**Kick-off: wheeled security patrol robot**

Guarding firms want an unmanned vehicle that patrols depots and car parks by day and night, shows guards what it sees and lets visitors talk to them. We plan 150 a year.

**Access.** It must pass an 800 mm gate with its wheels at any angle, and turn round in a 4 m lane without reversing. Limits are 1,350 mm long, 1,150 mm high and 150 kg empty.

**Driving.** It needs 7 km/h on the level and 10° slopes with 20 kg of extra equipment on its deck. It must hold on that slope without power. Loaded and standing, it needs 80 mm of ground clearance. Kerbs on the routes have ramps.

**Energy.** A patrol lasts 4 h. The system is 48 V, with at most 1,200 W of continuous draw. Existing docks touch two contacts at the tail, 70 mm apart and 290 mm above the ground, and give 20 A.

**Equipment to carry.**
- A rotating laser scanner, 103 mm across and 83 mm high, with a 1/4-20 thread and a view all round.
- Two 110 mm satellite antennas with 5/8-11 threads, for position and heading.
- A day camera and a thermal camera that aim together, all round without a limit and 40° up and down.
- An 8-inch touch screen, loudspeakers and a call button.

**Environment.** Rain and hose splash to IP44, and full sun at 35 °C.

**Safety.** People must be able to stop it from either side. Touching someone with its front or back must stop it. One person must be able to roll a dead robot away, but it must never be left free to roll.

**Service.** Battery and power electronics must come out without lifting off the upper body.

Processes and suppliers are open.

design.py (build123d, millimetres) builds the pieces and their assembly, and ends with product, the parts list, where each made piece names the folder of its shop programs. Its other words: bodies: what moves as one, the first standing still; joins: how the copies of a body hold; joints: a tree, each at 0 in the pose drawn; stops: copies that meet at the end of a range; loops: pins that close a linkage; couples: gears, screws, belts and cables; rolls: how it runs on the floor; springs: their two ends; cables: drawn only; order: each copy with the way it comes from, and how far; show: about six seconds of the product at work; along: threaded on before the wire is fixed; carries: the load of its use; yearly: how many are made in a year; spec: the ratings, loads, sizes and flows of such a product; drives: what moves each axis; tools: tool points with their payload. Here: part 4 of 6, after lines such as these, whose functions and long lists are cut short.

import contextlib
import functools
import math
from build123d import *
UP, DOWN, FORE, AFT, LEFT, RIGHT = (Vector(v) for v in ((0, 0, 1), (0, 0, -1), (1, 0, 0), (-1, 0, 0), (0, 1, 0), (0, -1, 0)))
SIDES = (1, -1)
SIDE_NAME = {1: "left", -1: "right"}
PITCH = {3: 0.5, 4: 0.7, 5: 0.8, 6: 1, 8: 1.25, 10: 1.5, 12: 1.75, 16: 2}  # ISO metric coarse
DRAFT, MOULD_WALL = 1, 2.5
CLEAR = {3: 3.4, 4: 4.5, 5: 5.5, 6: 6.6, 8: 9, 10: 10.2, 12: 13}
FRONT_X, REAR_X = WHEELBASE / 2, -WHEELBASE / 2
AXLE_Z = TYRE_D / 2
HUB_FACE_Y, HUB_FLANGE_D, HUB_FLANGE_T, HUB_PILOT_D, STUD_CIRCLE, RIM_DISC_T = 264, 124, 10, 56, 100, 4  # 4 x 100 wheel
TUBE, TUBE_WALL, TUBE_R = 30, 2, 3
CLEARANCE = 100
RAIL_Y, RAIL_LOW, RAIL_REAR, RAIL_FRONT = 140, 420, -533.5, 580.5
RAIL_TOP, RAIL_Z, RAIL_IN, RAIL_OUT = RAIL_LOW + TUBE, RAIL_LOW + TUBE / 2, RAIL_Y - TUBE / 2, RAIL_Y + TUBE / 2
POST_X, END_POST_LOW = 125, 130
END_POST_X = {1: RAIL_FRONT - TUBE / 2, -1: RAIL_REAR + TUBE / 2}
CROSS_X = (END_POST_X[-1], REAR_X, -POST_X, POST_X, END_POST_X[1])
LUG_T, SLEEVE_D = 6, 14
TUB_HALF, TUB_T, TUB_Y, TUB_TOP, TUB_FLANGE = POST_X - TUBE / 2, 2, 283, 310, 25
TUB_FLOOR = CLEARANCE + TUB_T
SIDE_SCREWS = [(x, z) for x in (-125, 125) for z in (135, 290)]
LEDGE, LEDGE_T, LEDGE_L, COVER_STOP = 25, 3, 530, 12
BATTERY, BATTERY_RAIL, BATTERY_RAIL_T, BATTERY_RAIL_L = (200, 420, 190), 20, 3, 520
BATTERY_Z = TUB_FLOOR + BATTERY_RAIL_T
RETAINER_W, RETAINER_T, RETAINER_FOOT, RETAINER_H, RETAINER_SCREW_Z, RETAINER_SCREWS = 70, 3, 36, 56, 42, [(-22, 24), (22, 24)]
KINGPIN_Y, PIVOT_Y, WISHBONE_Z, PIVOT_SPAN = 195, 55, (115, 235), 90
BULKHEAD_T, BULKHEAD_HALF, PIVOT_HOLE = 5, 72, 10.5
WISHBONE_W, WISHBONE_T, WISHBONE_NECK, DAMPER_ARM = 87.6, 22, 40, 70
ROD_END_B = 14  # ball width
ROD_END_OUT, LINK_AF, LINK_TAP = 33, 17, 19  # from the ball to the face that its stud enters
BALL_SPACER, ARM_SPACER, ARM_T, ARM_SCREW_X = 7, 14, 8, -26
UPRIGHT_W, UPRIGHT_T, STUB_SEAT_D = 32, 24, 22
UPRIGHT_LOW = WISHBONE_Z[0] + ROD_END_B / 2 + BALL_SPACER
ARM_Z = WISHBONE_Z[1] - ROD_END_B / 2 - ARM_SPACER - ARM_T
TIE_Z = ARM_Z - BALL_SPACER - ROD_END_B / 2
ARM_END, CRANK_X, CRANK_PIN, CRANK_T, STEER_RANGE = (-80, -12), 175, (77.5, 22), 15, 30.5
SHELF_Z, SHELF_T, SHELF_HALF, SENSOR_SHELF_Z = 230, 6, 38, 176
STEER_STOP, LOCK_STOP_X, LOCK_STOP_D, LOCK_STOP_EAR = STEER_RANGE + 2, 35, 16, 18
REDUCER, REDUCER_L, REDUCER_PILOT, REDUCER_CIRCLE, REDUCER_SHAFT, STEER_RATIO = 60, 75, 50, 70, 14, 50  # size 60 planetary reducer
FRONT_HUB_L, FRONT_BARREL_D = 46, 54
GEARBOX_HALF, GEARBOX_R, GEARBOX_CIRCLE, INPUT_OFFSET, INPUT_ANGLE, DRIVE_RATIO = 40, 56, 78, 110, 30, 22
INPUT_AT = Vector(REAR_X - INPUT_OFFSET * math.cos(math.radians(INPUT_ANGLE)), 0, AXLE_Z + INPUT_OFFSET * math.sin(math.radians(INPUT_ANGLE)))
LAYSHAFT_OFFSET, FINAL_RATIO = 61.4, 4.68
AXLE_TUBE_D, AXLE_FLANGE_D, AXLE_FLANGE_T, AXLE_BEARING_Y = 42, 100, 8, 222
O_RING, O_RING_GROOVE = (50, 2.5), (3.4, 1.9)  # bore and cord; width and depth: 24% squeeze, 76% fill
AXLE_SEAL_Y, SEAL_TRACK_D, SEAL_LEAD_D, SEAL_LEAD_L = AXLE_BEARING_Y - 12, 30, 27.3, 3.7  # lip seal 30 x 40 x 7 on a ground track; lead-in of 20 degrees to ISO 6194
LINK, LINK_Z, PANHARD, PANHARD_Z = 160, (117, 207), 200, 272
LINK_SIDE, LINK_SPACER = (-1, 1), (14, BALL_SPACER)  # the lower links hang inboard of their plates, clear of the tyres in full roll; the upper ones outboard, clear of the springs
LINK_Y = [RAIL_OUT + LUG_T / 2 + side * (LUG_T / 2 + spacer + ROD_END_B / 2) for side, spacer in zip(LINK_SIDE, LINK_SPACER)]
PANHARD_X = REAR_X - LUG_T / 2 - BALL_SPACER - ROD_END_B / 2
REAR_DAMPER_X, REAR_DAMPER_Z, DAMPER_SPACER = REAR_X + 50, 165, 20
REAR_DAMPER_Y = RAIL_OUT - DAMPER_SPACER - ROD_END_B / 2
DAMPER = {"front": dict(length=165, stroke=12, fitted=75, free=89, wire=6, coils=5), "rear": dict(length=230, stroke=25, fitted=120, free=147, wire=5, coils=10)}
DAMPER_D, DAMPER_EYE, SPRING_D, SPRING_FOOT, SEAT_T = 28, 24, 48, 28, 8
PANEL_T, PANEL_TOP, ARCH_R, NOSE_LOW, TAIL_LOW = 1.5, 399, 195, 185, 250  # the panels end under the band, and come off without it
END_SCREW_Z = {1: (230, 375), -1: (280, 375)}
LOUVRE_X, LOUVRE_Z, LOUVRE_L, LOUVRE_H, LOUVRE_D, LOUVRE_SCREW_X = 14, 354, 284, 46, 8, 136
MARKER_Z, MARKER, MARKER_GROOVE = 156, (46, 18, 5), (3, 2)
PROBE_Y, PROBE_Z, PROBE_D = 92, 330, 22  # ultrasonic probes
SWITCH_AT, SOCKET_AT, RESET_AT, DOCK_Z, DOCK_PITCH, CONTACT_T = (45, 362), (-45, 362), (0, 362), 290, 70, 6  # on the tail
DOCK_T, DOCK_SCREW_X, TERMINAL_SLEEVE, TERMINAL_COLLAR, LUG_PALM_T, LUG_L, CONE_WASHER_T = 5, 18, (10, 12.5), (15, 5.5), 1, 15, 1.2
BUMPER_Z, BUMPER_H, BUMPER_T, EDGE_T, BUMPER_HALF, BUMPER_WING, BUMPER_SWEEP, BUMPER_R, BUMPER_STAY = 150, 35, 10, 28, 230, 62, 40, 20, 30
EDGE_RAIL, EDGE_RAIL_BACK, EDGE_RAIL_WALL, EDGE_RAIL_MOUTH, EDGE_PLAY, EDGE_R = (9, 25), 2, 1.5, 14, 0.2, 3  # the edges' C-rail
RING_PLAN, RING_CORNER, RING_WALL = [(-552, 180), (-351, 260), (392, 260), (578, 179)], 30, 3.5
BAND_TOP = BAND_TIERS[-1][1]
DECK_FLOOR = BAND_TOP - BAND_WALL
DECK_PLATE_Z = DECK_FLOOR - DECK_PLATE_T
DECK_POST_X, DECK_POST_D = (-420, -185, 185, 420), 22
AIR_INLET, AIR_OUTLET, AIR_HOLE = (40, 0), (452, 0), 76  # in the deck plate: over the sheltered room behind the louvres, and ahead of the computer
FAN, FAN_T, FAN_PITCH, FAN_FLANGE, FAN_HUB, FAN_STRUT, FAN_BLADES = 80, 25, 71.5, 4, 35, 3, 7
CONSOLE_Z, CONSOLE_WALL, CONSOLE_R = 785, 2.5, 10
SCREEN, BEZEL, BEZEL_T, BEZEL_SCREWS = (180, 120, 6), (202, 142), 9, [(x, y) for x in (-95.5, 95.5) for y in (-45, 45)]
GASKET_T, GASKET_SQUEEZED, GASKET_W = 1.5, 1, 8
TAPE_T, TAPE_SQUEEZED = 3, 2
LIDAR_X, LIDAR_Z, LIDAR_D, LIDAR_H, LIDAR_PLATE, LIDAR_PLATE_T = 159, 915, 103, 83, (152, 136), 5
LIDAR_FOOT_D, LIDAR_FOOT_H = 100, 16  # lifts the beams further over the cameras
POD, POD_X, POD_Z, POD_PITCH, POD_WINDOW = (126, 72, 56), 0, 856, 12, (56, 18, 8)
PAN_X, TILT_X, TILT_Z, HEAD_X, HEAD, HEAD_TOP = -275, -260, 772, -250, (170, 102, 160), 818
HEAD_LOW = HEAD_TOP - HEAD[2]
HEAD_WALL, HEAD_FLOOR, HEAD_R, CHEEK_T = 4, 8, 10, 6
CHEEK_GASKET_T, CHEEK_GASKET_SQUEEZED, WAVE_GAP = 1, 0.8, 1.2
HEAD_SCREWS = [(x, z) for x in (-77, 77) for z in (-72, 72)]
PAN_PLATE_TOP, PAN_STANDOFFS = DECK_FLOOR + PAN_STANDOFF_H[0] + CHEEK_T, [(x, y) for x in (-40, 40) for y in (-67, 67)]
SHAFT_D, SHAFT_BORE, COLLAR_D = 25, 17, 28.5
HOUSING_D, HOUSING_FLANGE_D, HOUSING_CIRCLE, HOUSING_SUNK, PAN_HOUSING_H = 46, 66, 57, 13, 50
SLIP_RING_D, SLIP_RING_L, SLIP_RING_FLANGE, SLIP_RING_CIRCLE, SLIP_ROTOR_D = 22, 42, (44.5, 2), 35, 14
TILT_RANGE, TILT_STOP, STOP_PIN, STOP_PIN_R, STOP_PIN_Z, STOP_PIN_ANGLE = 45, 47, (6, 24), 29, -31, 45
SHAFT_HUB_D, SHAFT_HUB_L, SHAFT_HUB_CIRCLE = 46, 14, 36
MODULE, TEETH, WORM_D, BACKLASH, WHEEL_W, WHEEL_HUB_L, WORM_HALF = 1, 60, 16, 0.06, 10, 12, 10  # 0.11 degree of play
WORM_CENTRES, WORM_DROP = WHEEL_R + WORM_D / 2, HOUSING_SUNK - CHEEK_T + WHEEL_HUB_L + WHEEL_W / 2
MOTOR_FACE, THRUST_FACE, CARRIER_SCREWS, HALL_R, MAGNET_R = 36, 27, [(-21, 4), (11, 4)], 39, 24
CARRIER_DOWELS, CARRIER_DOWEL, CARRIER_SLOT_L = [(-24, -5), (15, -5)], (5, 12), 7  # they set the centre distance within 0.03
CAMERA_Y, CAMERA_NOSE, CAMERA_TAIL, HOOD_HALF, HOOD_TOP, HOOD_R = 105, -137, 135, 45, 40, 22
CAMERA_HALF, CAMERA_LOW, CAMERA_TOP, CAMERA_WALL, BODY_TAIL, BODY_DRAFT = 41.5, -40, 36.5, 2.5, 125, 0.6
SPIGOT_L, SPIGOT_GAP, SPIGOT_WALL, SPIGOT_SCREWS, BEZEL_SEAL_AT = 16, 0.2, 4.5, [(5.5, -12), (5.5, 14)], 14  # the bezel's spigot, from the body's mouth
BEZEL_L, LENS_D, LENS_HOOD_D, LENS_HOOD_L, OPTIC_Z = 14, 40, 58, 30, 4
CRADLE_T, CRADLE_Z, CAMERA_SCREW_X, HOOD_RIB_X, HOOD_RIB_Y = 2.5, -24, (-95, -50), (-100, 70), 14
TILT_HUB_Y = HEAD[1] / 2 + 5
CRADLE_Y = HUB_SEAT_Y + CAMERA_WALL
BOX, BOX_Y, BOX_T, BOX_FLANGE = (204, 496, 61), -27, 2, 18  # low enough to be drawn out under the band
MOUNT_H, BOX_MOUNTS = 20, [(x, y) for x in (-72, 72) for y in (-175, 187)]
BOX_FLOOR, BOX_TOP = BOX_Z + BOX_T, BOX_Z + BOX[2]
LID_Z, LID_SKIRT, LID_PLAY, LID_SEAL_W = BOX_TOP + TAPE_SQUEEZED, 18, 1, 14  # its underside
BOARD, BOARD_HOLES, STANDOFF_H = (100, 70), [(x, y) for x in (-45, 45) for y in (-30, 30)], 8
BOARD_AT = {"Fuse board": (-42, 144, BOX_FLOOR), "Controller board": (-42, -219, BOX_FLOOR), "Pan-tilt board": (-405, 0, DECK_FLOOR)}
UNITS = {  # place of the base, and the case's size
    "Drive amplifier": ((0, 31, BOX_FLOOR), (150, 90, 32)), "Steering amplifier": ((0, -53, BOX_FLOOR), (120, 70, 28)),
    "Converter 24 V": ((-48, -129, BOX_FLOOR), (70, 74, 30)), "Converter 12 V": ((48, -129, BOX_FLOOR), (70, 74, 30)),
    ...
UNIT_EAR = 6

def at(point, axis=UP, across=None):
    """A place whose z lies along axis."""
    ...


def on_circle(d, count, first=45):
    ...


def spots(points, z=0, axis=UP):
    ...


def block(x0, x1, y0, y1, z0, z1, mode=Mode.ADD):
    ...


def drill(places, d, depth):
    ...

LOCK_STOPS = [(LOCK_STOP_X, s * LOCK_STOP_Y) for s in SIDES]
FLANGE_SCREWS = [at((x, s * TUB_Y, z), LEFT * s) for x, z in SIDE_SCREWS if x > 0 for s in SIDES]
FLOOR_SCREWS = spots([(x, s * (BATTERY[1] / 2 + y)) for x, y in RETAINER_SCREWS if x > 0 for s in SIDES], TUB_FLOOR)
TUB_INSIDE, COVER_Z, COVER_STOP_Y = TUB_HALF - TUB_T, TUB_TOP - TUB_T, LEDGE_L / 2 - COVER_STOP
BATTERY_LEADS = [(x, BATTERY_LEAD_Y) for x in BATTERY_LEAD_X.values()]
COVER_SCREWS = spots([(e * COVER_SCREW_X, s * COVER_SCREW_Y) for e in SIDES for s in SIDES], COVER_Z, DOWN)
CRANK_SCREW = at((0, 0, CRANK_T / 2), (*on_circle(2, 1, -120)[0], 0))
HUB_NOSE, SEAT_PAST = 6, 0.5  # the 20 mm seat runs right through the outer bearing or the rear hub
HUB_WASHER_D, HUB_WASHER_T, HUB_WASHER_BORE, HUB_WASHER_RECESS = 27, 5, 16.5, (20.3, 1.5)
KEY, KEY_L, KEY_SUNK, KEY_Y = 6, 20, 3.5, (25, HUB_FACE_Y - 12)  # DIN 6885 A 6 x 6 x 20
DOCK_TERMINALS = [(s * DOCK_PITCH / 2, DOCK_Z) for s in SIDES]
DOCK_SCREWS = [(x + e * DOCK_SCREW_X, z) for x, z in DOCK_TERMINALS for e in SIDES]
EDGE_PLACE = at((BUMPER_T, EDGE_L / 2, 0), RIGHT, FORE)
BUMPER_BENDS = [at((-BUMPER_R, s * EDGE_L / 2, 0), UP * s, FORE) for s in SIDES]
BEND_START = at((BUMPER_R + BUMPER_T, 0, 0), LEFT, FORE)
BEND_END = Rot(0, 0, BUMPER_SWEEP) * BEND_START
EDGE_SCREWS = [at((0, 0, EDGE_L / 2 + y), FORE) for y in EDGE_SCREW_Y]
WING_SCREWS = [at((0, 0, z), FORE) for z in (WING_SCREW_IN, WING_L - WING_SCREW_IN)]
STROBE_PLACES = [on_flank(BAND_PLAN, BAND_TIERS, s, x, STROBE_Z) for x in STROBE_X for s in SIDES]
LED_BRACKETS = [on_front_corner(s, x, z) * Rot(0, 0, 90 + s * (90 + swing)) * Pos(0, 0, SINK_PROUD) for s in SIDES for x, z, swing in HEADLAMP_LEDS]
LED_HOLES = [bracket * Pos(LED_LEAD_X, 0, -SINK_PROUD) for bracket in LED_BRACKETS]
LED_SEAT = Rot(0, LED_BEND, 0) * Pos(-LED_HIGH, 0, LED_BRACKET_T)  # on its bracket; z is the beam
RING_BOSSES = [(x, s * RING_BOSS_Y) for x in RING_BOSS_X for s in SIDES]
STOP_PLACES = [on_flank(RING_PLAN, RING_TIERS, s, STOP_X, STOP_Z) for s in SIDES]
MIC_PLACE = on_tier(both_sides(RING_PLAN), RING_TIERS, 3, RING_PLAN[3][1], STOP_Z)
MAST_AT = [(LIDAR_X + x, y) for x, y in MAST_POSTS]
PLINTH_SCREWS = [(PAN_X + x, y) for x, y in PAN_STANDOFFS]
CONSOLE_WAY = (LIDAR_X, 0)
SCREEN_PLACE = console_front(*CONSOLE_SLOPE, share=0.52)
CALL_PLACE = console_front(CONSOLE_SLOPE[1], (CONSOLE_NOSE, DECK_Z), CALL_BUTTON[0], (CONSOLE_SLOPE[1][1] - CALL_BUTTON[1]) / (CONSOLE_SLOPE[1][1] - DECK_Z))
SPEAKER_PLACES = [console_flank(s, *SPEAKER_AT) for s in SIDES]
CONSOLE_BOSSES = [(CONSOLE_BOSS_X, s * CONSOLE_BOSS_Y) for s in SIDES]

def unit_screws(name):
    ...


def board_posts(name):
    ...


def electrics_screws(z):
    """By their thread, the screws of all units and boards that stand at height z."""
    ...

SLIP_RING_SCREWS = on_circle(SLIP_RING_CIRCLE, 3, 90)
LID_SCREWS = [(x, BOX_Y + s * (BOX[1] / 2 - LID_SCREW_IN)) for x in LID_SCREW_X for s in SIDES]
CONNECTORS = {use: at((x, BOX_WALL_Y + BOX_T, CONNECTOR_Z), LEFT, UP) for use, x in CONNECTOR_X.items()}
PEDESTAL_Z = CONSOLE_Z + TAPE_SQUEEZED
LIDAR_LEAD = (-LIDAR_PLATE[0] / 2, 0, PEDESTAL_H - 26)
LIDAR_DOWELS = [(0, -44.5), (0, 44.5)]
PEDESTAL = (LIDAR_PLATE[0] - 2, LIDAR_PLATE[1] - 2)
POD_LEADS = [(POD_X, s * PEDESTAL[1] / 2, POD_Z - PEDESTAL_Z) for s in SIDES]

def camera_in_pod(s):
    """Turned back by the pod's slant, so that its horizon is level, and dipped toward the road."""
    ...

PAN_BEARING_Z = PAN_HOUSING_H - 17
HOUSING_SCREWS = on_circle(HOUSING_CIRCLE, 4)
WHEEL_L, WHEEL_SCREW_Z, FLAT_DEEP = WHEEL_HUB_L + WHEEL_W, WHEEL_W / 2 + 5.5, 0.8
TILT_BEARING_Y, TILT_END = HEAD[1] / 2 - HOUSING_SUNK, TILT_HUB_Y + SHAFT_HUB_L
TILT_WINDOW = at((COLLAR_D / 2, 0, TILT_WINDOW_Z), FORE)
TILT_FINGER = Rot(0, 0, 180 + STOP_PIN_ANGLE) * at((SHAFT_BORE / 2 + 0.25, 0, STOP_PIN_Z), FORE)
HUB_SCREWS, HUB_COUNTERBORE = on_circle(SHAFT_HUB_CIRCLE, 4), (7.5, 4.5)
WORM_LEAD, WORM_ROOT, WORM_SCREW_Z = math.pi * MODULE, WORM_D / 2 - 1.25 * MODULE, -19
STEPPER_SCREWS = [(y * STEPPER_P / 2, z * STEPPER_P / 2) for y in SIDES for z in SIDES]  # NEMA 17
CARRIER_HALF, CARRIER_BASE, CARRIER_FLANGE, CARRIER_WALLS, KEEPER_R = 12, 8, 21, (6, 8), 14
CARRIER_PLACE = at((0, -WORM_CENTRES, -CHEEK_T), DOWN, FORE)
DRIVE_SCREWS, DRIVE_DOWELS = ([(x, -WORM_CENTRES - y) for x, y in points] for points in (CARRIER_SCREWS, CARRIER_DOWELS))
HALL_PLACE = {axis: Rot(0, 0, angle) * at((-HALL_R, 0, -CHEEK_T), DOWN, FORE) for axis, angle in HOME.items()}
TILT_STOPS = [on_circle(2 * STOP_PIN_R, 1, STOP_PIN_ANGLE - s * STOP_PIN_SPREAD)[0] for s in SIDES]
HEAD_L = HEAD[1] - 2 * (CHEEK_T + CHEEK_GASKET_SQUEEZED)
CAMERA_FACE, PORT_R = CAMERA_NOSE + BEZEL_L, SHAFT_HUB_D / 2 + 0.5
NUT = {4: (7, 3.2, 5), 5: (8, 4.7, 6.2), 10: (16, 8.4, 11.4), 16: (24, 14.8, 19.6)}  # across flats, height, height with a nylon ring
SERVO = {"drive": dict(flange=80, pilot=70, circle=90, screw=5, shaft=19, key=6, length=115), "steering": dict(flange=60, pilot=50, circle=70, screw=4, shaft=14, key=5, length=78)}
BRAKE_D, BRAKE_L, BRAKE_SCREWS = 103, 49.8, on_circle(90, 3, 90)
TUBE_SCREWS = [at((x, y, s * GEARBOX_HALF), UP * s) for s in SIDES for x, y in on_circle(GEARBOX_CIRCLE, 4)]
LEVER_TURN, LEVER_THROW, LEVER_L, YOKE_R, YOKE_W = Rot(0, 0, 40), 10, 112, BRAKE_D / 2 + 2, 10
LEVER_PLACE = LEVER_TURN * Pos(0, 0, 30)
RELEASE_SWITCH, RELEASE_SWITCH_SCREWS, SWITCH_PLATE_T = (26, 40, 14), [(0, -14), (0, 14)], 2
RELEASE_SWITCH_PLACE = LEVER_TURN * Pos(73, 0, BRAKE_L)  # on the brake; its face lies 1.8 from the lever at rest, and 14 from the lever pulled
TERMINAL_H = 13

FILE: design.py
def make_unit(name):
    """A finned case on a base with two ears; its terminal strip lies on a ledge toward +y."""
    long, wide, high = UNITS[name][1]
    with BuildPart() as unit:
        block(-long / 2 - 2 * UNIT_EAR, long / 2 + 2 * UNIT_EAR, -wide / 2, wide / 2, 0, 2)
        block(-long / 2, long / 2, -wide / 2, wide / 2 - 16, 2, high)
        block(2 - long / 2, long / 2 - 2, wide / 2 - 16, wide / 2 - 1, 2, TERMINAL_H)
        for x in range(12, long - 8, 10) if wide > 60 and long > 60 else ():
            block(x - long / 2, x - long / 2 + 5, -wide / 2, wide / 2, high - 6, high, Mode.SUBTRACT)
        drill(spots([(e * (long / 2 + UNIT_EAR), 0) for e in SIDES], 2), CLEAR[4], 2)
    return unit.part


# Putting it together: each copy's place, the body that it moves with, and its step in the order.
# Screws, set screws and wheel studs in tapped metal go in with medium threadlocker, which is not listed as a join
# Bushes, seals, keys, dowels and clinch nuts are sold with their interference, and are drawn at the size of their seats

PLACES, BODIES, JOINS, ORDER = {}, {"chassis": []}, [], []
BENCHES = [ORDER]
JOINTS, LOOPS, STOPS, SPRINGS, COUPLES = [], [], [], [], []


def copy(piece, place, body="chassis"):
    PLACES.setdefault(piece, []).append(place)
    name = f"{piece}-{len(PLACES[piece])}"
    BODIES.setdefault(body, []).append(name)
    return name


def z_of(place):
    return Plane(place).z_dir


def step(names, way=UP, travel=300):
    """way: where they come from, or a list of moves from their place outward."""
    BENCHES[-1].append({"put": names, **({"path": way} if isinstance(way, list) else {"from": way, "travel": travel})})


def put(piece, place, body="chassis", way=None, travel=300, **joins):
    """One copy, which comes down its own z unless way is given; joins such as weld=[...] name what holds it."""
    name = copy(piece, place, body)
    step([name], way or z_of(place), travel)
    JOINS.extend([name, other, kind] for kind, others in joins.items() for other in others)
    return name


def fit(piece, places, body="chassis", travel=40):
    """Screws, nuts and spacers, each along its own z."""
    return [put(piece, place, body, travel=travel) for place in places]


@contextlib.contextmanager
def bench(name, way=UP, travel=300):
    """What is put inside this block is built aside, and goes in as one."""
    BENCHES.append([])
    yield
    steps = BENCHES.pop()
    BENCHES[-1].append({"group": name, "steps": steps})
    step(["@" + name], way, travel)


def joint(name, kind, on, moves, point, axis, **more):
    JOINTS.append({"name": name, "type": kind, "on": on, "moves": moves, "at": point, "axis": axis, **more})


def close_loop(a, b, point, axis):
    LOOPS.append({"between": [a, b], "type": "ball", "at": point, "axis": axis})


FLIP = Rot(180, 0, 0)


def lift(z):
    return Pos(0, 0, z)


def bearing(size, place, housing, outer_body, inner_body, way):
    """housing: the copy that the outer ring is pressed into."""
    rings = [copy(f"Bearing {size} outer ring", place, outer_body), copy(f"Bearing {size} inner ring", place, inner_body)]
    step(rings, way, 60)
    if housing:
        JOINS.append([rings[0], housing, "press"])


def clinch(d, holes, t, sheet, body="chassis"):
    """Press nuts behind these holes in a sheet of thickness t."""
    for hole in holes:
        put(f"Clinch nut M{d}", hole * lift(-t) * FLIP, body, travel=10, press=[sheet])


def rod_end(point, out, bolt, body, ball_body, d=10):
    """A rod end with its jam nut; out points from the stud to the eye."""
    place = at(point, out, bolt.cross(out))
    put(f"Jam nut M{d}", place * lift(-ROD_END_OUT), body, travel=40)
    step([copy(f"Rod end M{d}", place, body), copy(f"Rod end M{d} ball", place, ball_body)], out, 60)


def link(piece, body, a, b, bolt, a_body, b_body, way):
    along = (b - a).normalized()
    with bench(body, way, 200):
        put(piece, at(a + along * ROD_END_OUT, along, bolt), body)
        rod_end(a, -along, bolt, body, a_body)
        rod_end(b, along, bolt, body, b_body)


def hang(point, toward, spacer, plate, body, way, from_plate=False, nut_way=None):
    """Bolts the ball at point to a plate that lies a spacer's length toward this side."""
    near, far = point - toward * (ROD_END_B / 2), point + toward * (ROD_END_B / 2 + spacer + plate)
    screw, nut = at(near, -toward), at(far, toward)
    put(f"Spacer 10x{spacer}", at(point + toward * (ROD_END_B / 2), toward), body, way, 20)
    fit(f"Cap screw M10x{5 * math.ceil((ROD_END_B + spacer + plate + NUT[10][2] + PITCH[10]) / 5)}", [nut if from_plate else screw], body, 60)
    put("Lock nut M10", screw if from_plate else nut, body, nut_way, 16)


def damper(end, name, foot, bolt, lower_body, way):
    size, place, title = DAMPER[end], at(foot, UP, bolt.cross(UP)), end.capitalize()
    case, rod, head = f"{name} damper", f"{name} damper rod", foot + UP * size["length"]
    with bench(case, way, 200):
        parts = [copy(f"{title} damper body", place, case), copy(f"{title} damper rod", place, rod)]
        step(parts + [copy(f"{title} damper ball", place, lower_body), copy(f"{title} damper ball", place * lift(size["length"]))])
        spring = put(f"{title} spring", place * lift(SPRING_FOOT), case)
        seat = place * lift(SPRING_FOOT + size["fitted"])
        put("Spring seat", seat, case)
        put("Spring seat", seat * lift(2 * SEAT_T) * FLIP, case, UP)  # locks the first
    joint(f"{name} damper eye", "ball", "chassis", case, head, UP)
    joint(f"{name} suspension", "slide", case, rod, foot, UP, range=[-size["stroke"], size["stroke"]])
    close_loop(rod, lower_body, foot, bolt)
    STOPS.extend({"joint": f"{name} suspension", "at": e * size["stroke"], "between": parts} for e in SIDES)
    SPRINGS.append({"copy": spring, "from": [rod, foot + UP * SPRING_FOOT], "to": [case, foot + UP * (SPRING_FOOT + size["fitted"])]})
    return head


def side_plate(x, z, s, y=RAIL_OUT, t=LUG_T):
    return at((x, s * y + t * (s > 0), z), RIGHT, FORE)


def hub_place(x, s):
    return at((x, s * HUB_FACE_Y, AXLE_Z), LEFT * s, DOWN)


def studs(hub, body):
    fit("Wheel stud", [hub * Pos(x, y, -HUB_FLANGE_T) * FLIP for x, y in on_circle(STUD_CIRCLE, 4)], body)


def hub_nut(hub, body):
    fit("Hub washer", [hub * lift(HUB_NOSE)], body)
    fit("Lock nut M16", [hub * lift(HUB_NOSE + HUB_WASHER_T)], body)


def weld_frame():
    """MIG fillets, in a jig; the bulkheads are welded with gauge sleeves bolted between them."""
    halves = {}
    for e, place in ((1, Location()), (-1, Rot(0, 0, 180))):
        with bench(f"tub half {e}"):
            halves[e] = put("Tub half", place, weld=list(halves.values()))
            clinch(5, [place * hole for hole in FLANGE_SCREWS + FLOOR_SCREWS], TUB_T, halves[e])
    tub = halves[1]
    for e in SIDES:
        put("Battery rail", at((e * (BATTERY[0] / 2 + BATTERY_RAIL_T + 1), -e * BATTERY_RAIL_L / 2, TUB_FLOOR), LEFT * e, AFT * e), way=UP, weld=[halves[e]])
        ledge = put("Cover ledge", at((e * TUB_INSIDE, e * LEDGE_L / 2, COVER_Z), RIGHT * e, AFT * e), way=UP, weld=[halves[e]])
        put("Cover stop", at((e * (TUB_INSIDE - COVER_STOP / 2), COVER_STOP_Y + COVER_STOP / 2, COVER_Z), UP, FORE), weld=[ledge])
    posts = {(e, s): put("Centre post", at((e * POST_X, s * RAIL_Y, CLEARANCE)), weld=[halves[e]]) for e in SIDES for s in SIDES}
    for s in SIDES:
        put("Link bracket", side_plate(0, 0, s), way=AFT, weld=[posts[-1, s]])
    keel = put("Keel", at((TUB_HALF, 0, CLEARANCE + TUBE / 2), FORE, LEFT), weld=[tub])
    put("Sensor shelf", at((CRANK_X, 0, SENSOR_SHELF_Z)), way=FORE, weld=[tub])
    shelf = put("Steering shelf", at((CRANK_X, 0, SHELF_Z)), weld=[tub])
    walls = [put("Bulkhead", at((FRONT_X + x, 0, 0), FORE, LEFT), way=UP, weld=[keel] + [shelf] * (x < 0)) for x in (-PIVOT_SPAN / 2 - BULKHEAD_T, PIVOT_SPAN / 2)]
    rails = {s: put("Rail", at((RAIL_REAR, s * RAIL_Y, RAIL_Z), FORE, LEFT), way=UP, weld=[posts[1, s], posts[-1, s], *walls]) for s in SIDES}
    members = [put("Cross member", at((x, -RAIL_IN, RAIL_Z), LEFT, DOWN), way=UP, weld=rails.values()) for x in CROSS_X]
    put("Lateral hanger", at((REAR_X - LUG_T / 2, PANHARD / 2, PANHARD_Z), FORE, LEFT), way=DOWN, weld=[members[1]])
    end_posts = {1: [], -1: []}
    for s in SIDES:
        put("Damper lug", side_plate(REAR_DAMPER_X, REAR_DAMPER_Z + DAMPER["rear"]["length"], s), way=LEFT * s, weld=[rails[s]])
        for e, piece in ((1, "Front post"), (-1, "Rear post")):
            post = put(piece, at((END_POST_X[e], s * RAIL_Y, END_POST_LOW), UP, FORE * e), way=DOWN, weld=[rails[s]])
            end_posts[e].append(post)
            face = lambda z: at((END_POST_X[e] + e * TUBE / 2, s * RAIL_Y, z), FORE * e)
            put("Sleeve", face(BUMPER_Z) * lift(-TUBE), travel=40, weld=[post])
            for z in END_SCREW_Z[e]:
                put("Rivet nut", face(z), travel=20, crimp=[post])
        for x in DECK_POST_X:
            put("Sleeve", at((x, s * RAIL_Y, RAIL_LOW)), travel=40, weld=[rails[s]])
    put("Cross member", at((END_POST_X[1], -RAIL_IN, END_POST_LOW + TUBE / 2), LEFT, AFT), way=FORE, weld=[keel, *end_posts[1]])


GEARBOX = at((REAR_X, 0, AXLE_Z), LEFT, Vector(REAR_X, 0, AXLE_Z) - INPUT_AT)
DRIVE_MOTOR = GEARBOX * Pos(-INPUT_OFFSET, 0, GEARBOX_HALF) * Rot(0, 0, 180)
BRAKE = GEARBOX * Pos(-INPUT_OFFSET, 0, -GEARBOX_HALF) * Rot(0, 180, 0)


def servo(kind, place, body, rotor_body):
    title, size = kind.capitalize(), SERVO[kind]
    parts = [copy(f"{title} motor", place, body), copy(f"{title} motor rotor", place, rotor_body), copy(f"{title} encoder", place, body)]
    step(parts, z_of(place), 60)
    fit(f"Cap screw M{size['screw']}x20", [place * Pos(x, y, 10) for x, y in on_circle(size["circle"], 4)], body)


def build_rear_axle():
    axle, wheel = "rear axle", {s: f"rear {SIDE_NAME[s]} wheel" for s in SIDES}
    shaft = {s: at((REAR_X, 0, AXLE_Z), LEFT * s, DOWN) for s in SIDES}
    with bench(axle, DOWN):
        outputs = [copy(f"Differential {SIDE_NAME[s]} output", shaft[s], wheel[s]) for s in SIDES]
        layshaft = copy("Differential layshaft", GEARBOX * Pos(-LAYSHAFT_OFFSET, 0), "layshaft")
        pinion = copy("Differential input", DRIVE_MOTOR * lift(-GEARBOX_HALF), "drive rotor")
        step([copy("Differential case", GEARBOX, axle), pinion, layshaft, *outputs])
        servo("drive", DRIVE_MOTOR, axle, "drive rotor")
        release = [copy("Brake", BRAKE, axle), copy("Brake lever", BRAKE * LEVER_PLACE, "brake lever")]
        step([*release, copy("Brake disc", BRAKE, "drive rotor")], RIGHT, 60)
        with bench("release switch", RIGHT, 60):
            put("Release switch", BRAKE * RELEASE_SWITCH_PLACE, axle)
            put("Switch plate", BRAKE * lift(BRAKE_L), axle)
            fit("Button screw M4x8", [BRAKE * RELEASE_SWITCH_PLACE * Pos(x, y, SWITCH_PLATE_T) for x, y in RELEASE_SWITCH_SCREWS], axle)
        fit("Cap screw M5x60", [BRAKE * Pos(-x, y, BRAKE_L + t) for (x, y), t in zip(BRAKE_SCREWS, (SWITCH_PLATE_T, SWITCH_PLATE_T, 0))], axle, 70)
        for s in SIDES:
            out, hub = LEFT * s, hub_place(REAR_X, s)
            with bench(f"{SIDE_NAME[s]} axle tube", out):
                tube = put("Axle tube", shaft[s], axle)
                put("Axle plate", side_plate(REAR_X, AXLE_Z, s), axle, -out, weld=[tube])
                flange = GEARBOX * (Location() if s > 0 else FLIP) * lift(GEARBOX_HALF)
                put("Axle flange", flange, axle, -out, weld=[tube])
                if s < 0:
                    put("Lateral lug", at((REAR_X - LUG_T / 2, -PANHARD / 2, PANHARD_Z), FORE, RIGHT), axle, UP, weld=[tube])
                put("O-ring", flange * lift(O_RING_GROOVE[1] / 2), axle, -out, 20)
            fit("Cap screw M8x20", [GEARBOX * place * lift(AXLE_FLANGE_T) for place in TUBE_SCREWS if place.position.Z * s > 0], axle, 25)
            with bench(f"{SIDE_NAME[s]} half shaft", out):
                half = put("Half shaft", shaft[s], wheel[s])
                key = lambda z: put("Key", shaft[s] * at((10 - KEY_SUNK, 0, z), FORE, UP), wheel[s], press=[half])
                key(KEY_Y[0])
            put("Axle seal", shaft[s] * lift(AXLE_SEAL_Y), axle, press=[tube])
            bearing("6204", shaft[s] * lift(AXLE_BEARING_Y), None, axle, wheel[s], out)
            put("Circlip", shaft[s] * lift(AXLE_BEARING_Y + 14), axle, snap=[tube])
            key(KEY_Y[1])
            with bench(f"rear {SIDE_NAME[s]} hub", out):
                put("Rear hub", hub, wheel[s])
                studs(hub, wheel[s])
            hub_nut(hub, wheel[s])
            joint(wheel[s], "hinge", axle, wheel[s], hub.position, LEFT)
    joint("drive rotor", "hinge", axle, "drive rotor", INPUT_AT, LEFT)
    pivot = Plane(BRAKE * LEVER_PLACE)
    joint("brake release", "hinge", axle, "brake lever", pivot.origin, pivot.y_dir, range=[0, LEVER_THROW])
    STOPS.extend({"joint": "brake release", "at": angle, "between": release} for angle in (0, LEVER_THROW))
    joint("layshaft", "hinge", axle, "layshaft", (GEARBOX * Pos(-LAYSHAFT_OFFSET, 0)).position, LEFT)
    COUPLES.append({"follows": "layshaft", "drive": wheel[1], "ratio": -FINAL_RATIO, "between": [layshaft, outputs[0]], "unit": True})
    COUPLES.append({"follows": "drive rotor", "drive": "layshaft", "ratio": -DRIVE_RATIO / FINAL_RATIO, "between": [pinion, layshaft], "unit": True})
    COUPLES.append({"follows": wheel[-1], "drive": wheel[1], "ratio": 1, "between": outputs[::-1], "unit": True})  # in a bend the differential lets the two differ
    frame_end, axle_end = Vector(PANHARD_X, PANHARD / 2, PANHARD_Z), Vector(PANHARD_X, -PANHARD / 2, PANHARD_Z)
    link("Lateral rod", "lateral rod", frame_end, axle_end, FORE, "chassis", axle, [AFT * 20, UP * 400])
    hang(frame_end, FORE, BALL_SPACER, LUG_T, "chassis", DOWN, True)
    hang(axle_end, FORE, BALL_SPACER, LUG_T, axle, DOWN, True)
    joint("lateral rod", "ball", "chassis", "lateral rod", frame_end, LEFT)
    close_loop("lateral rod", axle, axle_end, FORE)
    for s in SIDES:
        foot = Vector(REAR_DAMPER_X, s * REAR_DAMPER_Y, REAR_DAMPER_Z)
        head = damper("rear", f"rear {SIDE_NAME[s]}", foot, LEFT, axle, DOWN)
        hang(foot, LEFT * s, DAMPER_SPACER, LUG_T, axle, DOWN, True)
        hang(head, LEFT * s, DAMPER_SPACER, LUG_T, "chassis", [AFT * 45, LEFT * s * 300], True)
        for level, side, spacer, y, z in zip(("lower", "upper"), LINK_SIDE, LINK_SPACER, LINK_Y, LINK_Z):
            name, front, rear = f"{SIDE_NAME[s]} {level} link", Vector(REAR_X + LINK, s * y, z), Vector(REAR_X, s * y, z)
            link("Trailing link", name, front, rear, LEFT, "chassis", axle, DOWN if level == "lower" else [UP * 60, LEFT * s * 200])
            toward = RIGHT * s * side
            if level == "lower":
                hang(front, toward, spacer, LUG_T, "chassis", DOWN, True)
                hang(rear, toward, spacer, LUG_T, axle, DOWN, True)
            else:
                hang(front, toward, spacer, LUG_T, "chassis", DOWN, nut_way=[toward * 70, DOWN * 300])
                hang(rear, toward, spacer, LUG_T, axle, [UP * 30, LEFT * s * 200], nut_way=[toward * 16, AFT * 35, DOWN * 300])
            joint(name, "ball", "chassis", name, front, FORE)
            if s > 0 and level == "lower":
                joint(axle, "ball", name, axle, rear, LEFT)
            else:
                close_loop(name, axle, rear, LEFT)


STEERING = at((CRANK_X, 0, SHELF_Z + SHELF_T), UP, FORE)
STEERING_MOTOR = STEERING * lift(REDUCER_L) * Rot(0, 0, -45)


def build_steering():
    sensor, crank = at((CRANK_X, 0, SENSOR_SHELF_Z + SHELF_T), UP, FORE), at((CRANK_X, 0, ARM_Z), UP, FORE)
    put("Angle sensor", sensor, way=LEFT)
    fit("Button screw M4x8", [sensor * Pos(0, y, 3) for y in (-15, 15)], travel=20)
    arm = put("Crank", crank, "crank", LEFT)
    with bench("steering servo", [UP * 36, FORE * 20, UP * 300]):
        sun, carrier = copy("Steering reducer input", STEERING_MOTOR * lift(-REDUCER_L), "steering rotor"), copy("Steering reducer output", STEERING, "crank")
        step([copy("Steering reducer", STEERING), sun, carrier])
        put("Sensor magnet", crank * FLIP, "crank", glue=[carrier])
        servo("steering", STEERING_MOTOR, "chassis", "steering rotor")
    fit("Cap screw M5x14", [STEERING * Pos(x, y, 8) for x, y in on_circle(REDUCER_CIRCLE, 4)], travel=20)
    fit("Set screw M6x12", [crank * CRANK_SCREW * lift(REDUCER_SHAFT / 2 + 12)], "crank", 20)
    for s, (x, y) in zip(SIDES, LOCK_STOPS):
        under = at((CRANK_X + x, y, SHELF_Z), DOWN)
        put("Spacer 10x7", under, travel=40)
        bolt = put("Cap screw M10x35", under * lift(BALL_SPACER), travel=40)
        fit("Lock nut M10", [under * lift(-SHELF_T) * FLIP], travel=30)
        STOPS.append({"joint": "steering", "at": s * STEER_STOP, "between": [arm, bolt]})
    joint("steering", "hinge", "chassis", "crank", crank.position, UP, range=[-STEER_RANGE, STEER_RANGE])
    joint("steering rotor", "hinge", "chassis", "steering rotor", STEERING.position, UP)
    COUPLES.append({"follows": "steering rotor", "drive": "steering", "ratio": STEER_RATIO, "between": [sun, carrier], "unit": True})


def build_front_corner(s):
    side, out = SIDE_NAME[s], LEFT * s
    upright, wheel, tie = f"{side} upright", f"front {side} wheel", f"{side} tie rod"
    lower, upper = (f"{side} {level} wishbone" for level in ("lower", "upper"))
    kingpin = lambda z, x=0, y=0: Vector(FRONT_X + x, s * (KINGPIN_Y + y), z)

    def through_bulkheads(point):
        fit("Cap screw M10x120", [at(point + FORE * (PIVOT_SPAN / 2 + BULKHEAD_T), FORE)], travel=130)
        fit("Lock nut M10", [at(point + AFT * (PIVOT_SPAN / 2 + BULKHEAD_T), AFT)], travel=22)

    foot = Vector(FRONT_X, s * (PIVOT_Y + DAMPER_ARM), WISHBONE_Z[1])
    head = damper("front", f"front {side}", foot, FORE, upper, out)
    for e in SIDES:
        put("Spacer 10x38", at(head + FORE * (e * ROD_END_B / 2), FORE * e), way=out, travel=60)
    through_bulkheads(head)
    for name, z in zip((upper, lower), WISHBONE_Z[::-1]):
        pivot = Vector(FRONT_X, s * PIVOT_Y, z)
        with bench(name, [DOWN * 30, out * 250] if name == upper else out):
            arm = put("Wishbone", at(pivot, UP, FORE * s), name)
            for e in SIDES:
                put("Bush", at(pivot + FORE * (e * WISHBONE_W / 2), FORE * e), name, press=[arm])
            put("Pivot sleeve", at(pivot + AFT * (PIVOT_SPAN / 2), FORE))
            rod_end(kingpin(z), out, UP, name, upright, 12)
        through_bulkheads(pivot)
        joint(name, "hinge", "chassis", name, pivot, FORE * s)
    fit("Cap screw M10x55", [at(foot + FORE * (WISHBONE_NECK / 2), FORE)], upper, 70)
    fit("Lock nut M10", [at(foot + AFT * (WISHBONE_NECK / 2), AFT)], upper, 16)
    stub, hub = at(kingpin(AXLE_Z), out), hub_place(FRONT_X, s)
    with bench(upright, out):
        block_ = put("Upright", at(kingpin(AXLE_Z), RIGHT, FORE), upright)
        put("Stub axle", stub, upright, -out, press=[block_])
        put("Steering arm", at(kingpin(ARM_Z + ARM_T * (s < 0)), UP * s, FORE), upright, UP)
        fit("Cap screw M8x20", [at(kingpin(ARM_Z + ARM_T, ARM_SCREW_X - 2))], upright)
        put("Spacer 20x11", stub * lift(UPRIGHT_T / 2), upright)
        with bench(f"front {side} hub", out):
            shell = put("Front hub", hub, wheel)
            studs(hub, wheel)
            bearing("6004", hub * lift(-FRONT_HUB_L), shell, wheel, upright, -out)
            put("Spacer 20x28", hub * lift(12 - FRONT_HUB_L), upright)
            bearing("6004", hub * lift(HUB_NOSE - 12), shell, wheel, upright, out)
        hub_nut(hub, upright)
    put("Spacer 10x7", at(kingpin(UPRIGHT_LOW - BALL_SPACER)), upright, FORE, 40)
    put("Spacer 10x14", at(kingpin(ARM_Z + ARM_T)), upright, FORE, 40)
    fit("Cap screw M10x35", [at(kingpin(WISHBONE_Z[0] - ROD_END_B / 2), DOWN)], upright)
    fit("Cap screw M10x50", [at(kingpin(WISHBONE_Z[1] + ROD_END_B / 2))], upright, 60)
    inner, outer = Vector(CRANK_X + CRANK_PIN[0], s * CRANK_PIN[1], TIE_Z), kingpin(TIE_Z, *ARM_END)
    link("Tie rod", tie, inner, outer, UP, "crank", upright, [DOWN * 30, out * 250])
    put("Spacer 10x7", at(inner + UP * (ROD_END_B / 2)), "crank", [AFT * 25, out * 400])
    fit("Cap screw M10x35", [at(inner + DOWN * (ROD_END_B / 2), DOWN)], "crank")
    hang(outer, UP, BALL_SPACER, ARM_T, upright, AFT)
    joint(f"{side} kingpin", "ball", lower, upright, kingpin(WISHBONE_Z[0]), UP)
    close_loop(upper, upright, kingpin(WISHBONE_Z[1]), UP)
    joint(tie, "ball", "crank", tie, inner, LEFT)
    close_loop(tie, upright, outer, UP)
    joint(wheel, "hinge", upright, wheel, hub.position, LEFT)


def mount_electrics(z):
    for name, (place, _) in UNITS.items():
        if place[2] == z:
            put(name, at(place, UP, FORE))
            fit("Button screw M4x6", spots(unit_screws(name), z + 2))
    for name, place in BOARD_AT.items():
        if place[2] == z:
            fit("Board standoff", spots(board_posts(name), z))
            put(name, at(place, UP, FORE) * lift(STANDOFF_H))
            fit("Button screw M3x6", spots(board_posts(name), z + STANDOFF_H + 1.6))


def load_power_bay():
    """The box is wired and shut on the bench. For service the side panels come off, the three plugs and four screws are undone, and it is drawn out to the right on the tub's cover."""
    retainers = {s: at((0, s * BATTERY[1] / 2, TUB_FLOOR), UP, FORE * s) for s in SIDES}
    for s in (-1, 1):  # the right one is the stop that the battery slides up to
        put("Battery retainer", retainers[s], way=LEFT * s)
        fit("Button screw M5x8", [retainers[s] * Pos(x, y, RETAINER_T) for x, y in RETAINER_SCREWS])
        if s < 0:
            put("Battery", at((0, 0, BATTERY_Z), UP, FORE), way=LEFT, travel=600)
    fit("Button screw M6x12", [retainer * at((0, RETAINER_T, RETAINER_SCREW_Z), LEFT) for retainer in retainers.values()])
    with bench("power box", RIGHT, 600):
        cover = put("Tub cover", Location())
        clinch(5, COVER_SCREWS, TUB_T, cover)
        for place in spots(BATTERY_LEADS, COVER_Z):
            put("Battery grommet", place, snap=[cover])
        fit("Rubber mount", spots(BOX_MOUNTS, TUB_TOP))
        fit("Button screw M6x8", spots(BOX_MOUNTS, COVER_Z, DOWN))
        with bench("box"):
            box = put("Box", Location())
            for s, piece in zip(SIDES, ("Socket wall", "Box end")):
                with bench(piece.lower()):
                    end = put(piece, at((0, BOX_Y + s * (BOX[1] / 2 - BOX_FLANGE), 0), UP, FORE * s), weld=[box])
                    clinch(4, spots([(x, y) for x, y in LID_SCREWS if y * s > 0], BOX_TOP), BOX_T, end)
            for d, holes in electrics_screws(BOX_FLOOR).items():
                clinch(d, holes, BOX_T, box)
            for use, place in CONNECTORS.items():
                put(f"{use} socket", place, travel=40)
                panel_nut("M36", place, BOX_T)
        fit("Button screw M6x8", spots(BOX_MOUNTS, BOX_FLOOR))
        mount_electrics(BOX_FLOOR)
        with bench("box lid"):
            put("Lid seal", lift(LID_Z - TAPE_T), way=DOWN, glue=[put("Box lid", Location())])
        fit("Button screw M4x10", spots(LID_SCREWS, LID_Z + BOX_T))
    fit("Button screw M5x8", [hole * lift(LEDGE_T) for hole in COVER_SCREWS])
    for use, place in CONNECTORS.items():
        put(f"{use} plug", place, travel=40)


END_FACE = {1: RAIL_FRONT + 2 * PANEL_T, -1: RAIL_REAR - 2 * PANEL_T}
BUMPER_X = {1: RAIL_FRONT, -1: RAIL_REAR - BUMPER_STAY}


def on_end(e, y, z):
    return at((END_FACE[e], y, z), FORE * e, LEFT * e)


DOCK_LUGS = [at((END_FACE[-1] - DOCK_T + TERMINAL_SLEEVE[1], y, z), FORE, UP) for y, z in DOCK_TERMINALS]


def panel_nut(size, place, t):
    fit(f"Panel nut {size}", [place * lift(-t) * FLIP])


def dress_bumper(bumper):
    """No edge is bent: three straight lengths slide into rails, and moulded corners join them."""
    put("Bumper bar", bumper)
    middle, heads = bumper * EDGE_PLACE, lambda rail, holes: [rail * hole * lift(EDGE_RAIL_BACK) for hole in holes]
    put("Edge rail", middle, way=Plane(middle).x_dir)
    fit("Button screw M4x8", heads(middle, EDGE_SCREWS))
    edge = put("Safety edge", middle, travel=600)
    for bend in BUMPER_BENDS:
        corner, wing = put("Edge corner", bumper * bend, way=z_of(bumper * bend * BEND_START), travel=100, glue=[edge]), bumper * bend * BEND_END
        put("Wing rail", wing, travel=100)
        fit("Button screw M4x8", heads(wing, WING_SCREWS))
        put("Wing edge", wing, travel=100, glue=[corner])

def clad_lower_body():
    for s in SIDES:
        outside = lambda x, z: at((x, s * (TUB_Y + PANEL_T), z), LEFT * s, AFT * s)
        with bench(f"{SIDE_NAME[s]} side", LEFT * s):
            panel = put(f"{SIDE_NAME[s].capitalize()} side panel", Location())
            put("Louvre", outside(LOUVRE_X, LOUVRE_Z))
            fit("Tapping screw 3.5x9.5", [outside(LOUVRE_X + e * LOUVRE_SCREW_X, LOUVRE_Z) * lift(-PANEL_T) * FLIP for e in SIDES])
            put("Side marker", outside(0, MARKER_Z), glue=[panel])
            put("Bay seal", outside(0, (CLEARANCE + TUB_TOP) / 2) * lift(-PANEL_T) * FLIP, glue=[panel])
        fit("Black screw M5x6", [outside(x, z) for x, z in SIDE_SCREWS])
    for e, title in ((1, "Nose"), (-1, "Tail")):
        with bench(title.lower(), FORE * e):
            put(f"{title} panel", on_end(e, 0, 0) * lift(-PANEL_T))
            for piece, y, z in [("Ultrasonic probe", s * PROBE_Y, PROBE_Z) for s in SIDES] + [("Main switch", *SWITCH_AT), ("Charge socket", *SOCKET_AT)] * (e < 0):
                put(piece, on_end(e, y, z))
                panel_nut("M22", on_end(e, y, z), PANEL_T)
            if e < 0:
                put("Reset button", on_end(e, *RESET_AT))
                panel_nut("M16", on_end(e, *RESET_AT), PANEL_T)
                put("Dock block", on_end(e, 0, 0))
                for y, z in DOCK_TERMINALS:
                    put("Dock contact", on_end(e, y, z) * lift(DOCK_T))
                fit("Nylon washer", [on_end(e, y, z) * lift(-PANEL_T) * FLIP for y, z in DOCK_SCREWS])
                fit("Button screw M4x12", [on_end(e, y, z) * lift(-PANEL_T - 1) * FLIP for y, z in DOCK_SCREWS])
                for piece, z in (("Terminal sleeve", -TERMINAL_SLEEVE[1]), ("Cable lug", 0), ("Conical washer", LUG_PALM_T), ("Cap screw M5x20", LUG_PALM_T + CONE_WASHER_T)):
                    fit(piece, [lug * lift(z) for lug in DOCK_LUGS])
        fit("Black screw M6x20", [on_end(e, s * RAIL_Y, z) for s in SIDES for z in END_SCREW_Z[e]])
        bumper = at((BUMPER_X[e], 0, BUMPER_Z), UP, FORE * e)
        if e < 0:
            fit("Bumper stay", [at((RAIL_REAR, s * RAIL_Y, BUMPER_Z), AFT) for s in SIDES])
        with bench(f"{title.lower()} bumper", FORE * e):
            dress_bumper(bumper)
        fit(f"Cap screw M8x{TUBE + BUMPER_T + BUMPER_STAY * (e < 0)}", [at((END_POST_X[e] - e * TUBE / 2, s * RAIL_Y, BUMPER_Z), AFT * e) for s in SIDES], travel=75)


PAN = at((PAN_X, 0, PAN_PLATE_TOP), UP, FORE)
TILT = {s: at((TILT_X, s * HEAD[1] / 2, TILT_Z), LEFT * s, AFT * s) for s in SIDES}
WHEEL_PLACE = lift(-CHEEK_T - WORM_DROP)
WORM_PLACE = at((0, -WORM_CENTRES, -CHEEK_T - WORM_DROP), FORE, LEFT)
STEPPER_PLACE = WORM_PLACE * lift(-MOTOR_FACE) * Rot(0, 0, -90)
FLATS_DOWN = Rot(0, 0, -90)


def housing(piece, plate, fixed, turning):
    """A bearing housing on its plate, with the inner bearing."""
    name = put(piece, plate, fixed)
    fit("Button screw M4x10", [plate * Pos(x, y, 4) for x, y in HOUSING_SCREWS], fixed)
    bearing("6805", plate * lift(-HOUSING_SUNK), name, fixed, turning, -z_of(plate))
    return name


def worm_wheel(plate, turning, way):
    wheel = plate * WHEEL_PLACE
    name = put("Worm wheel", wheel, turning, way)
    fit("Set screw M5x6", [wheel * at((SHAFT_D / 2 - FLAT_DEEP + 6, 0, WHEEL_SCREW_Z), FORE)], turning)
    return name


def home_magnet(plate, turning, wheel):
    put("Home magnet", plate * WHEEL_PLACE * Pos(-MAGNET_R, 0, WHEEL_W / 2 - 2), turning, travel=8, glue=[wheel])


def worm_drive(axis, plate, base, fixed, wheel):
    spun, worm, hall = f"{axis} worm", plate * WORM_PLACE, plate * HALL_PLACE[axis]
    along = z_of(worm)
    put("Hall switch", hall, fixed, -Plane(hall).x_dir, 60)
    fit("Button screw M3x12", [hall * lift(8)], fixed, 15)
    with bench(f"{axis} drive", -Plane(plate).y_dir):
        carrier = put("Worm carrier", plate * CARRIER_PLACE, fixed)
        screw = put("Worm", worm, spun, -along)
        bearing("626", worm * lift(THRUST_FACE - 6), carrier, fixed, spun, along)
        fit("Lock nut M5", [worm * lift(THRUST_FACE)], spun)
        keeper = plate * CARRIER_PLACE * at((THRUST_FACE, 0, WORM_DROP + KEEPER_R), FORE)
        fit("Keeper washer", [keeper], fixed)
        fit("Button screw M4x8", [keeper * lift(1)], fixed)
        step([copy(f"Stepper {part}", plate * STEPPER_PLACE, spun if part == "shaft" else fixed) for part in ("caps", "stator", "leads", "shaft")], -along, 60)
        fit("Cap screw M3x10", [worm * Pos(x, y, 6 - MOTOR_FACE) for x, y in STEPPER_SCREWS], fixed, 15)
        fit("Set screw M4x4", [worm * at((6, 0, WORM_SCREW_Z), FORE)], spun, 10)
    for x, y in DRIVE_DOWELS:
        put("Carrier dowel", plate * Pos(x, y, -CARRIER_DOWEL[1]), fixed, travel=30, press=[base])
    fit("Button screw M4x12", [plate * Pos(x, y) for x, y in DRIVE_SCREWS], fixed)
    joint(spun, "hinge", fixed, spun, worm.position, along)
    COUPLES.append({"follows": spun, "drive": axis, "ratio": -TEETH, "between": [screw, wheel]})


SLIP_RING = at((PAN_X, 0, DECK_FLOOR), UP, FORE)


def build_pan_base():
    step([copy("Slip ring", SLIP_RING), copy("Slip ring rotor", SLIP_RING, "head")], UP, 60)
    fit("Button screw M4x6", [SLIP_RING * Pos(x, y, SLIP_RING_FLANGE[1]) for x, y in SLIP_RING_SCREWS])
    fit("Pan standoff", spots(PLINTH_SCREWS, DECK_FLOOR))
    fit("Button screw M4x12", spots(PLINTH_SCREWS, DECK_PLATE_Z, DOWN))
    with bench("pan base"):
        base = put("Pan plate", PAN)
        column = housing("Pan housing", PAN, "chassis", "head")
        bearing("6805", PAN * lift(PAN_BEARING_Z), column, "chassis", "head", UP)
        put("Pan spindle", PAN, "head")
        put("Shaft seal", PAN * lift(PAN_HOUSING_H - 7), press=[column])
        wheel = worm_wheel(PAN, "head", DOWN)
        home_magnet(PAN, "head", wheel)
        joint("pan", "hinge", "chassis", "head", PAN.position, UP)
        worm_drive("pan", PAN, base, "chassis", wheel)
    fit("Plinth standoff", spots(PLINTH_SCREWS, PAN_PLATE_TOP))


def hub_screw(hub, body):
    fit("Set screw M5x10", [hub * at((SHAFT_D / 2 - FLAT_DEEP + 10, 0, SHAFT_HUB_L / 2), FORE)], body)


def build_camera(s):
    """Sealed on the bench with its hub on, and then pushed onto the tilt shaft."""
    hub, camera, side = at((TILT_X, s * TILT_HUB_Y, TILT_Z), LEFT * s, DOWN), Location((TILT_X, s * CAMERA_Y, TILT_Z)), SIDE_NAME[s].capitalize()
    sunk, window = (CHEEK_GASKET_SQUEEZED - CHEEK_GASKET_T) / 2, camera * at((CAMERA_NOSE + 3, 0, OPTIC_Z), AFT)
    with bench(f"{SIDE_NAME[s]} camera", LEFT * s):
        body = put(f"{side} camera body", camera, "cameras")
        with bench(f"{SIDE_NAME[s]} cradle", AFT):
            cradle = put(f"{side} cradle", camera, "cameras")
            clinch(4, [camera * at((x, s * CRADLE_Y, z), RIGHT * s) for x, z in HUB_SCREWS], CRADLE_T, cradle, "cameras")
            put("Thermal camera" if s > 0 else "Zoom camera", camera, "cameras")
            fit("Button screw M4x10", [camera * at((x, 0, CRADLE_Z - CRADLE_T), DOWN) for x in CAMERA_SCREW_X], "cameras")
        put("Hub gasket", hub * lift(SHAFT_HUB_L + sunk), "cameras", RIGHT * s)
        put("Shaft hub", hub, "cameras", RIGHT * s)
        fit("Cap screw M4x20", [hub * Pos(x, y, HUB_COUNTERBORE[1]) * FLIP for x, y in HUB_SCREWS], "cameras")
        with bench(f"{SIDE_NAME[s]} bezel", AFT):
            bezel = put(f"{side} camera bezel", camera, "cameras")
            put("Bezel seal", camera * (Location() if s > 0 else lift(CAMERA_TOP + CAMERA_LOW) * FLIP), "cameras", FORE, 20)
        fit("Tapping screw 3.5x9.5", [camera * at((CAMERA_FACE + x, s * y, CAMERA_LOW), DOWN) for x, y in SPIGOT_SCREWS], "cameras")
        if s > 0:
            put("Thermal window", window * lift(6), "cameras", glue=[put("Lens hood", window, "cameras", glue=[bezel])])
        else:
            put("Camera window", window, "cameras", glue=[bezel])
        put(f"{side} camera hood", camera, "cameras", glue=[body])
    hub_screw(hub, "cameras")


def build_head():
    neck, turning = at((PAN_X, 0, HEAD_LOW - SHAFT_HUB_L), UP, FORE), TILT[1] * FLATS_DOWN
    shaft = turning * lift(-HEAD[1] / 2)
    joint("tilt", "hinge", "head", "cameras", shaft.position, LEFT, range=[-TILT_RANGE, TILT_RANGE])
    with bench("head"):
        put("Head shell", at((HEAD_X, HEAD_L / 2, HEAD_TOP - HEAD[2] / 2), RIGHT, FORE), "head")
        put("Neck hub", neck, "head", DOWN)
        fit("Cap screw M4x16", [neck * Pos(x, y, HUB_COUNTERBORE[1]) * FLIP for x, y in HUB_SCREWS], "head")
        for s in SIDES:
            middle = at((HEAD_X, s * (HEAD_L + CHEEK_GASKET_SQUEEZED) / 2, HEAD_TOP - HEAD[2] / 2), RIGHT, FORE)
            put("Cheek gasket", middle * lift(-CHEEK_GASKET_T / 2), "head", LEFT * s)
            if s < 0:
                put("Spring washer", shaft * lift(-TILT_BEARING_Y - 0.15), "cameras", RIGHT)
            with bench(f"{SIDE_NAME[s]} cheek", LEFT * s):
                cheek = put(f"{SIDE_NAME[s].capitalize()} cheek", TILT[s], "head")
                seat = housing("Tilt housing", TILT[s], "head", "cameras")
                put("Shaft seal", TILT[s] * lift(-3), "head", press=[seat])
                if s > 0:
                    with bench("tilt shaft", RIGHT):
                        hollow = put("Tilt shaft", shaft, "cameras")
                        put("Window bush", shaft * TILT_WINDOW, "cameras", travel=20, glue=[hollow])
                        finger = put("Stop pin", shaft * TILT_FINGER, "cameras", travel=20, press=[hollow])
                        wheel = worm_wheel(turning, "cameras", LEFT)
                        home_magnet(turning, "cameras", wheel)
                    worm_drive("tilt", TILT[s], cheek, "head", wheel)
                else:
                    for e, (x, y) in zip(SIDES, TILT_STOPS):
                        pin = put("Stop pin", TILT[s] * Pos(x, y) * FLIP, "head", travel=20, press=[cheek])
                        STOPS.append({"joint": "tilt", "at": e * TILT_STOP, "between": [finger, pin]})
            fit("Black screw M4x16", [at((HEAD_X + x, s * HEAD[1] / 2, HEAD_TOP - HEAD[2] / 2 + z), LEFT * s) for x, z in HEAD_SCREWS], "head")
        for s in SIDES:
            build_camera(s)
    hub_screw(neck, "head")


LIDAR_BASE = at((LIDAR_X, 0, LIDAR_Z), UP, FORE)
LIDAR = LIDAR_BASE * lift(LIDAR_FOOT_H)
PEDESTAL_FOOT = at((LIDAR_X, 0, PEDESTAL_Z), UP, FORE)
POD_PLACES = [PEDESTAL_FOOT * Pos(0, y) * Rot(s * DRAFT, 0, 0) * Pos(x, 0, z) * Rot(0, POD_PITCH, 0) * Rot(-90 * s, 0, 0) for s, (x, y, z) in zip(SIDES, POD_LEADS)]
SIDE_CAMERA_PLACES = [place * camera_in_pod(s) for s, place in zip(SIDES, POD_PLACES)]


def build_console():
    with bench("console"):
        shell = put("Console", Location())
        put("Screen gasket", SCREEN_PLACE, glue=[shell])
        put("Screen", SCREEN_PLACE * lift(GASKET_SQUEEZED))
        put("Screen bezel", SCREEN_PLACE)
        fit("Tapping screw 3.5x9.5", [SCREEN_PLACE * Pos(x, y, -CONSOLE_WALL) * FLIP for x, y in BEZEL_SCREWS], travel=20)
        put("Call button", CALL_PLACE)
        panel_nut("M16", CALL_PLACE, CONSOLE_WALL)
        for s, place in zip(SIDES, SPEAKER_PLACES):
            put("Speaker", place * lift(-CONSOLE_WALL) * FLIP, travel=40, glue=[shell])
            put(f"{SIDE_NAME[s].capitalize()} grille", place, glue=[shell])
        for x, y in CONSOLE_BOSSES:
            foot = at((x, y, DECK_FLOOR), UP, FORE)
            with bench(f"console boss {y}", DOWN):
                put("Insert M5", foot * FLIP, press=[put("Console boss", foot, glue=[shell])])
        put("Roof grommet", at((*CONSOLE_WAY, CONSOLE_Z - CONSOLE_WALL), UP, FORE), snap=[shell])
        put("Pedestal seal", at((LIDAR_X, 0, CONSOLE_Z), UP, FORE), glue=[shell])
    fit("Button screw M5x16", spots(CONSOLE_BOSSES, DECK_PLATE_Z, DOWN))
    fit("Riser", spots(MAST_AT, CONSOLE_Z - CONSOLE_WALL))
    with bench("lidar"):
        under = LIDAR_BASE * lift(-LIDAR_PLATE_T)
        plate = put("Lidar plate", under)
        for x, y in LIDAR_DOWELS:
            put("Dowel", under * Pos(x, y), press=[plate])
        put("Lidar foot", LIDAR_BASE)
        step([copy("Lidar", LIDAR), copy("Lidar rotor", LIDAR, "lidar rotor")])
        fit("Lidar screw", [under * FLIP])
        with bench("pedestal", DOWN):
            column = put("Pedestal", PEDESTAL_FOOT, glue=[plate])
            wall = PEDESTAL_FOOT * Pos(-PEDESTAL[0] / 2, 0) * Rot(0, DRAFT, 0)
            put("Lead grommet", wall * at((MOULD_WALL, 0, LIDAR_LEAD[2]), AFT), snap=[column])
            for s, place, camera in zip(SIDES, POD_PLACES, SIDE_CAMERA_PLACES):
                with bench(f"{SIDE_NAME[s]} pod", z_of(place)):
                    pod = put("Pod", place, glue=[column])
                    with bench(f"{SIDE_NAME[s]} side camera", -z_of(place), 80):
                        seat = put(f"{SIDE_NAME[s].capitalize()} camera seat", place, glue=[pod])
                        put("Side camera", camera, way=-z_of(camera), travel=40, glue=[seat])
    fit("Cap screw M6x150", spots(MAST_AT, LIDAR_Z), travel=300)
    joint("lidar", "hinge", "chassis", "lidar rotor", LIDAR.position, UP)


def build_shells():
    with bench("band", UP, 600):
        band = put("Band", Location())
        for place, colour in zip(STROBE_PLACES, ("Blue", "Blue", "Red", "Red")):
            pad = put("Strobe pad", place * lift(GASKET_SQUEEZED - GASKET_T), glue=[band])
            put(f"{colour} strobe", place * lift(GASKET_SQUEEZED), glue=[pad])
        for k, (place, hole) in enumerate(zip(LED_BRACKETS, LED_HOLES), 1):
            sink = put("Lamp heat sink", hole, way=-z_of(hole), travel=60, glue=[band])
            with bench(f"headlamp {k}", z_of(place)):
                put("Headlamp LED", place * LED_SEAT, travel=30, glue=[put("LED bracket", place, glue=[sink])])  # with heat-conducting epoxy, which also pots the lead in its hole
        for s in SIDES:
            put(f"{SIDE_NAME[s].capitalize()} headlamp lens", Location(), way=Vector(1, 2 * s, 0).normalized(), glue=[band])
    with bench("ring", UP, 600):
        shell = put("Ring", Location())
        for x, y in RING_BOSSES:
            foot = at((x, y, BAND_TOP), UP, FORE * math.copysign(1, y))
            with bench(f"ring boss {x} {y}", DOWN):
                put("Insert M5", foot * FLIP, press=[put("Ring boss", foot, glue=[shell])])  # melted in with a hot tip
        for s, place in zip(SIDES, STOP_PLACES):
            name = f"{SIDE_NAME[s]} stop button"
            parts = [copy("Stop button", place), copy("Stop button head", place, name)]
            step(parts, z_of(place), 60)
            panel_nut("M16", place, RING_WALL)
            joint(name, "slide", "chassis", name, place.position, -z_of(place), range=[0, 4], holds_by=parts)
            STOPS.append({"joint": name, "at": 4, "between": parts})
        put("Microphone", MIC_PLACE * lift(-4.5), glue=[shell])
    fit("Button screw M5x16", spots(RING_BOSSES, DECK_PLATE_Z, DOWN))


FAN_PLACE = at((*AIR_INLET, DECK_FLOOR + FAN_T), DOWN, FORE)
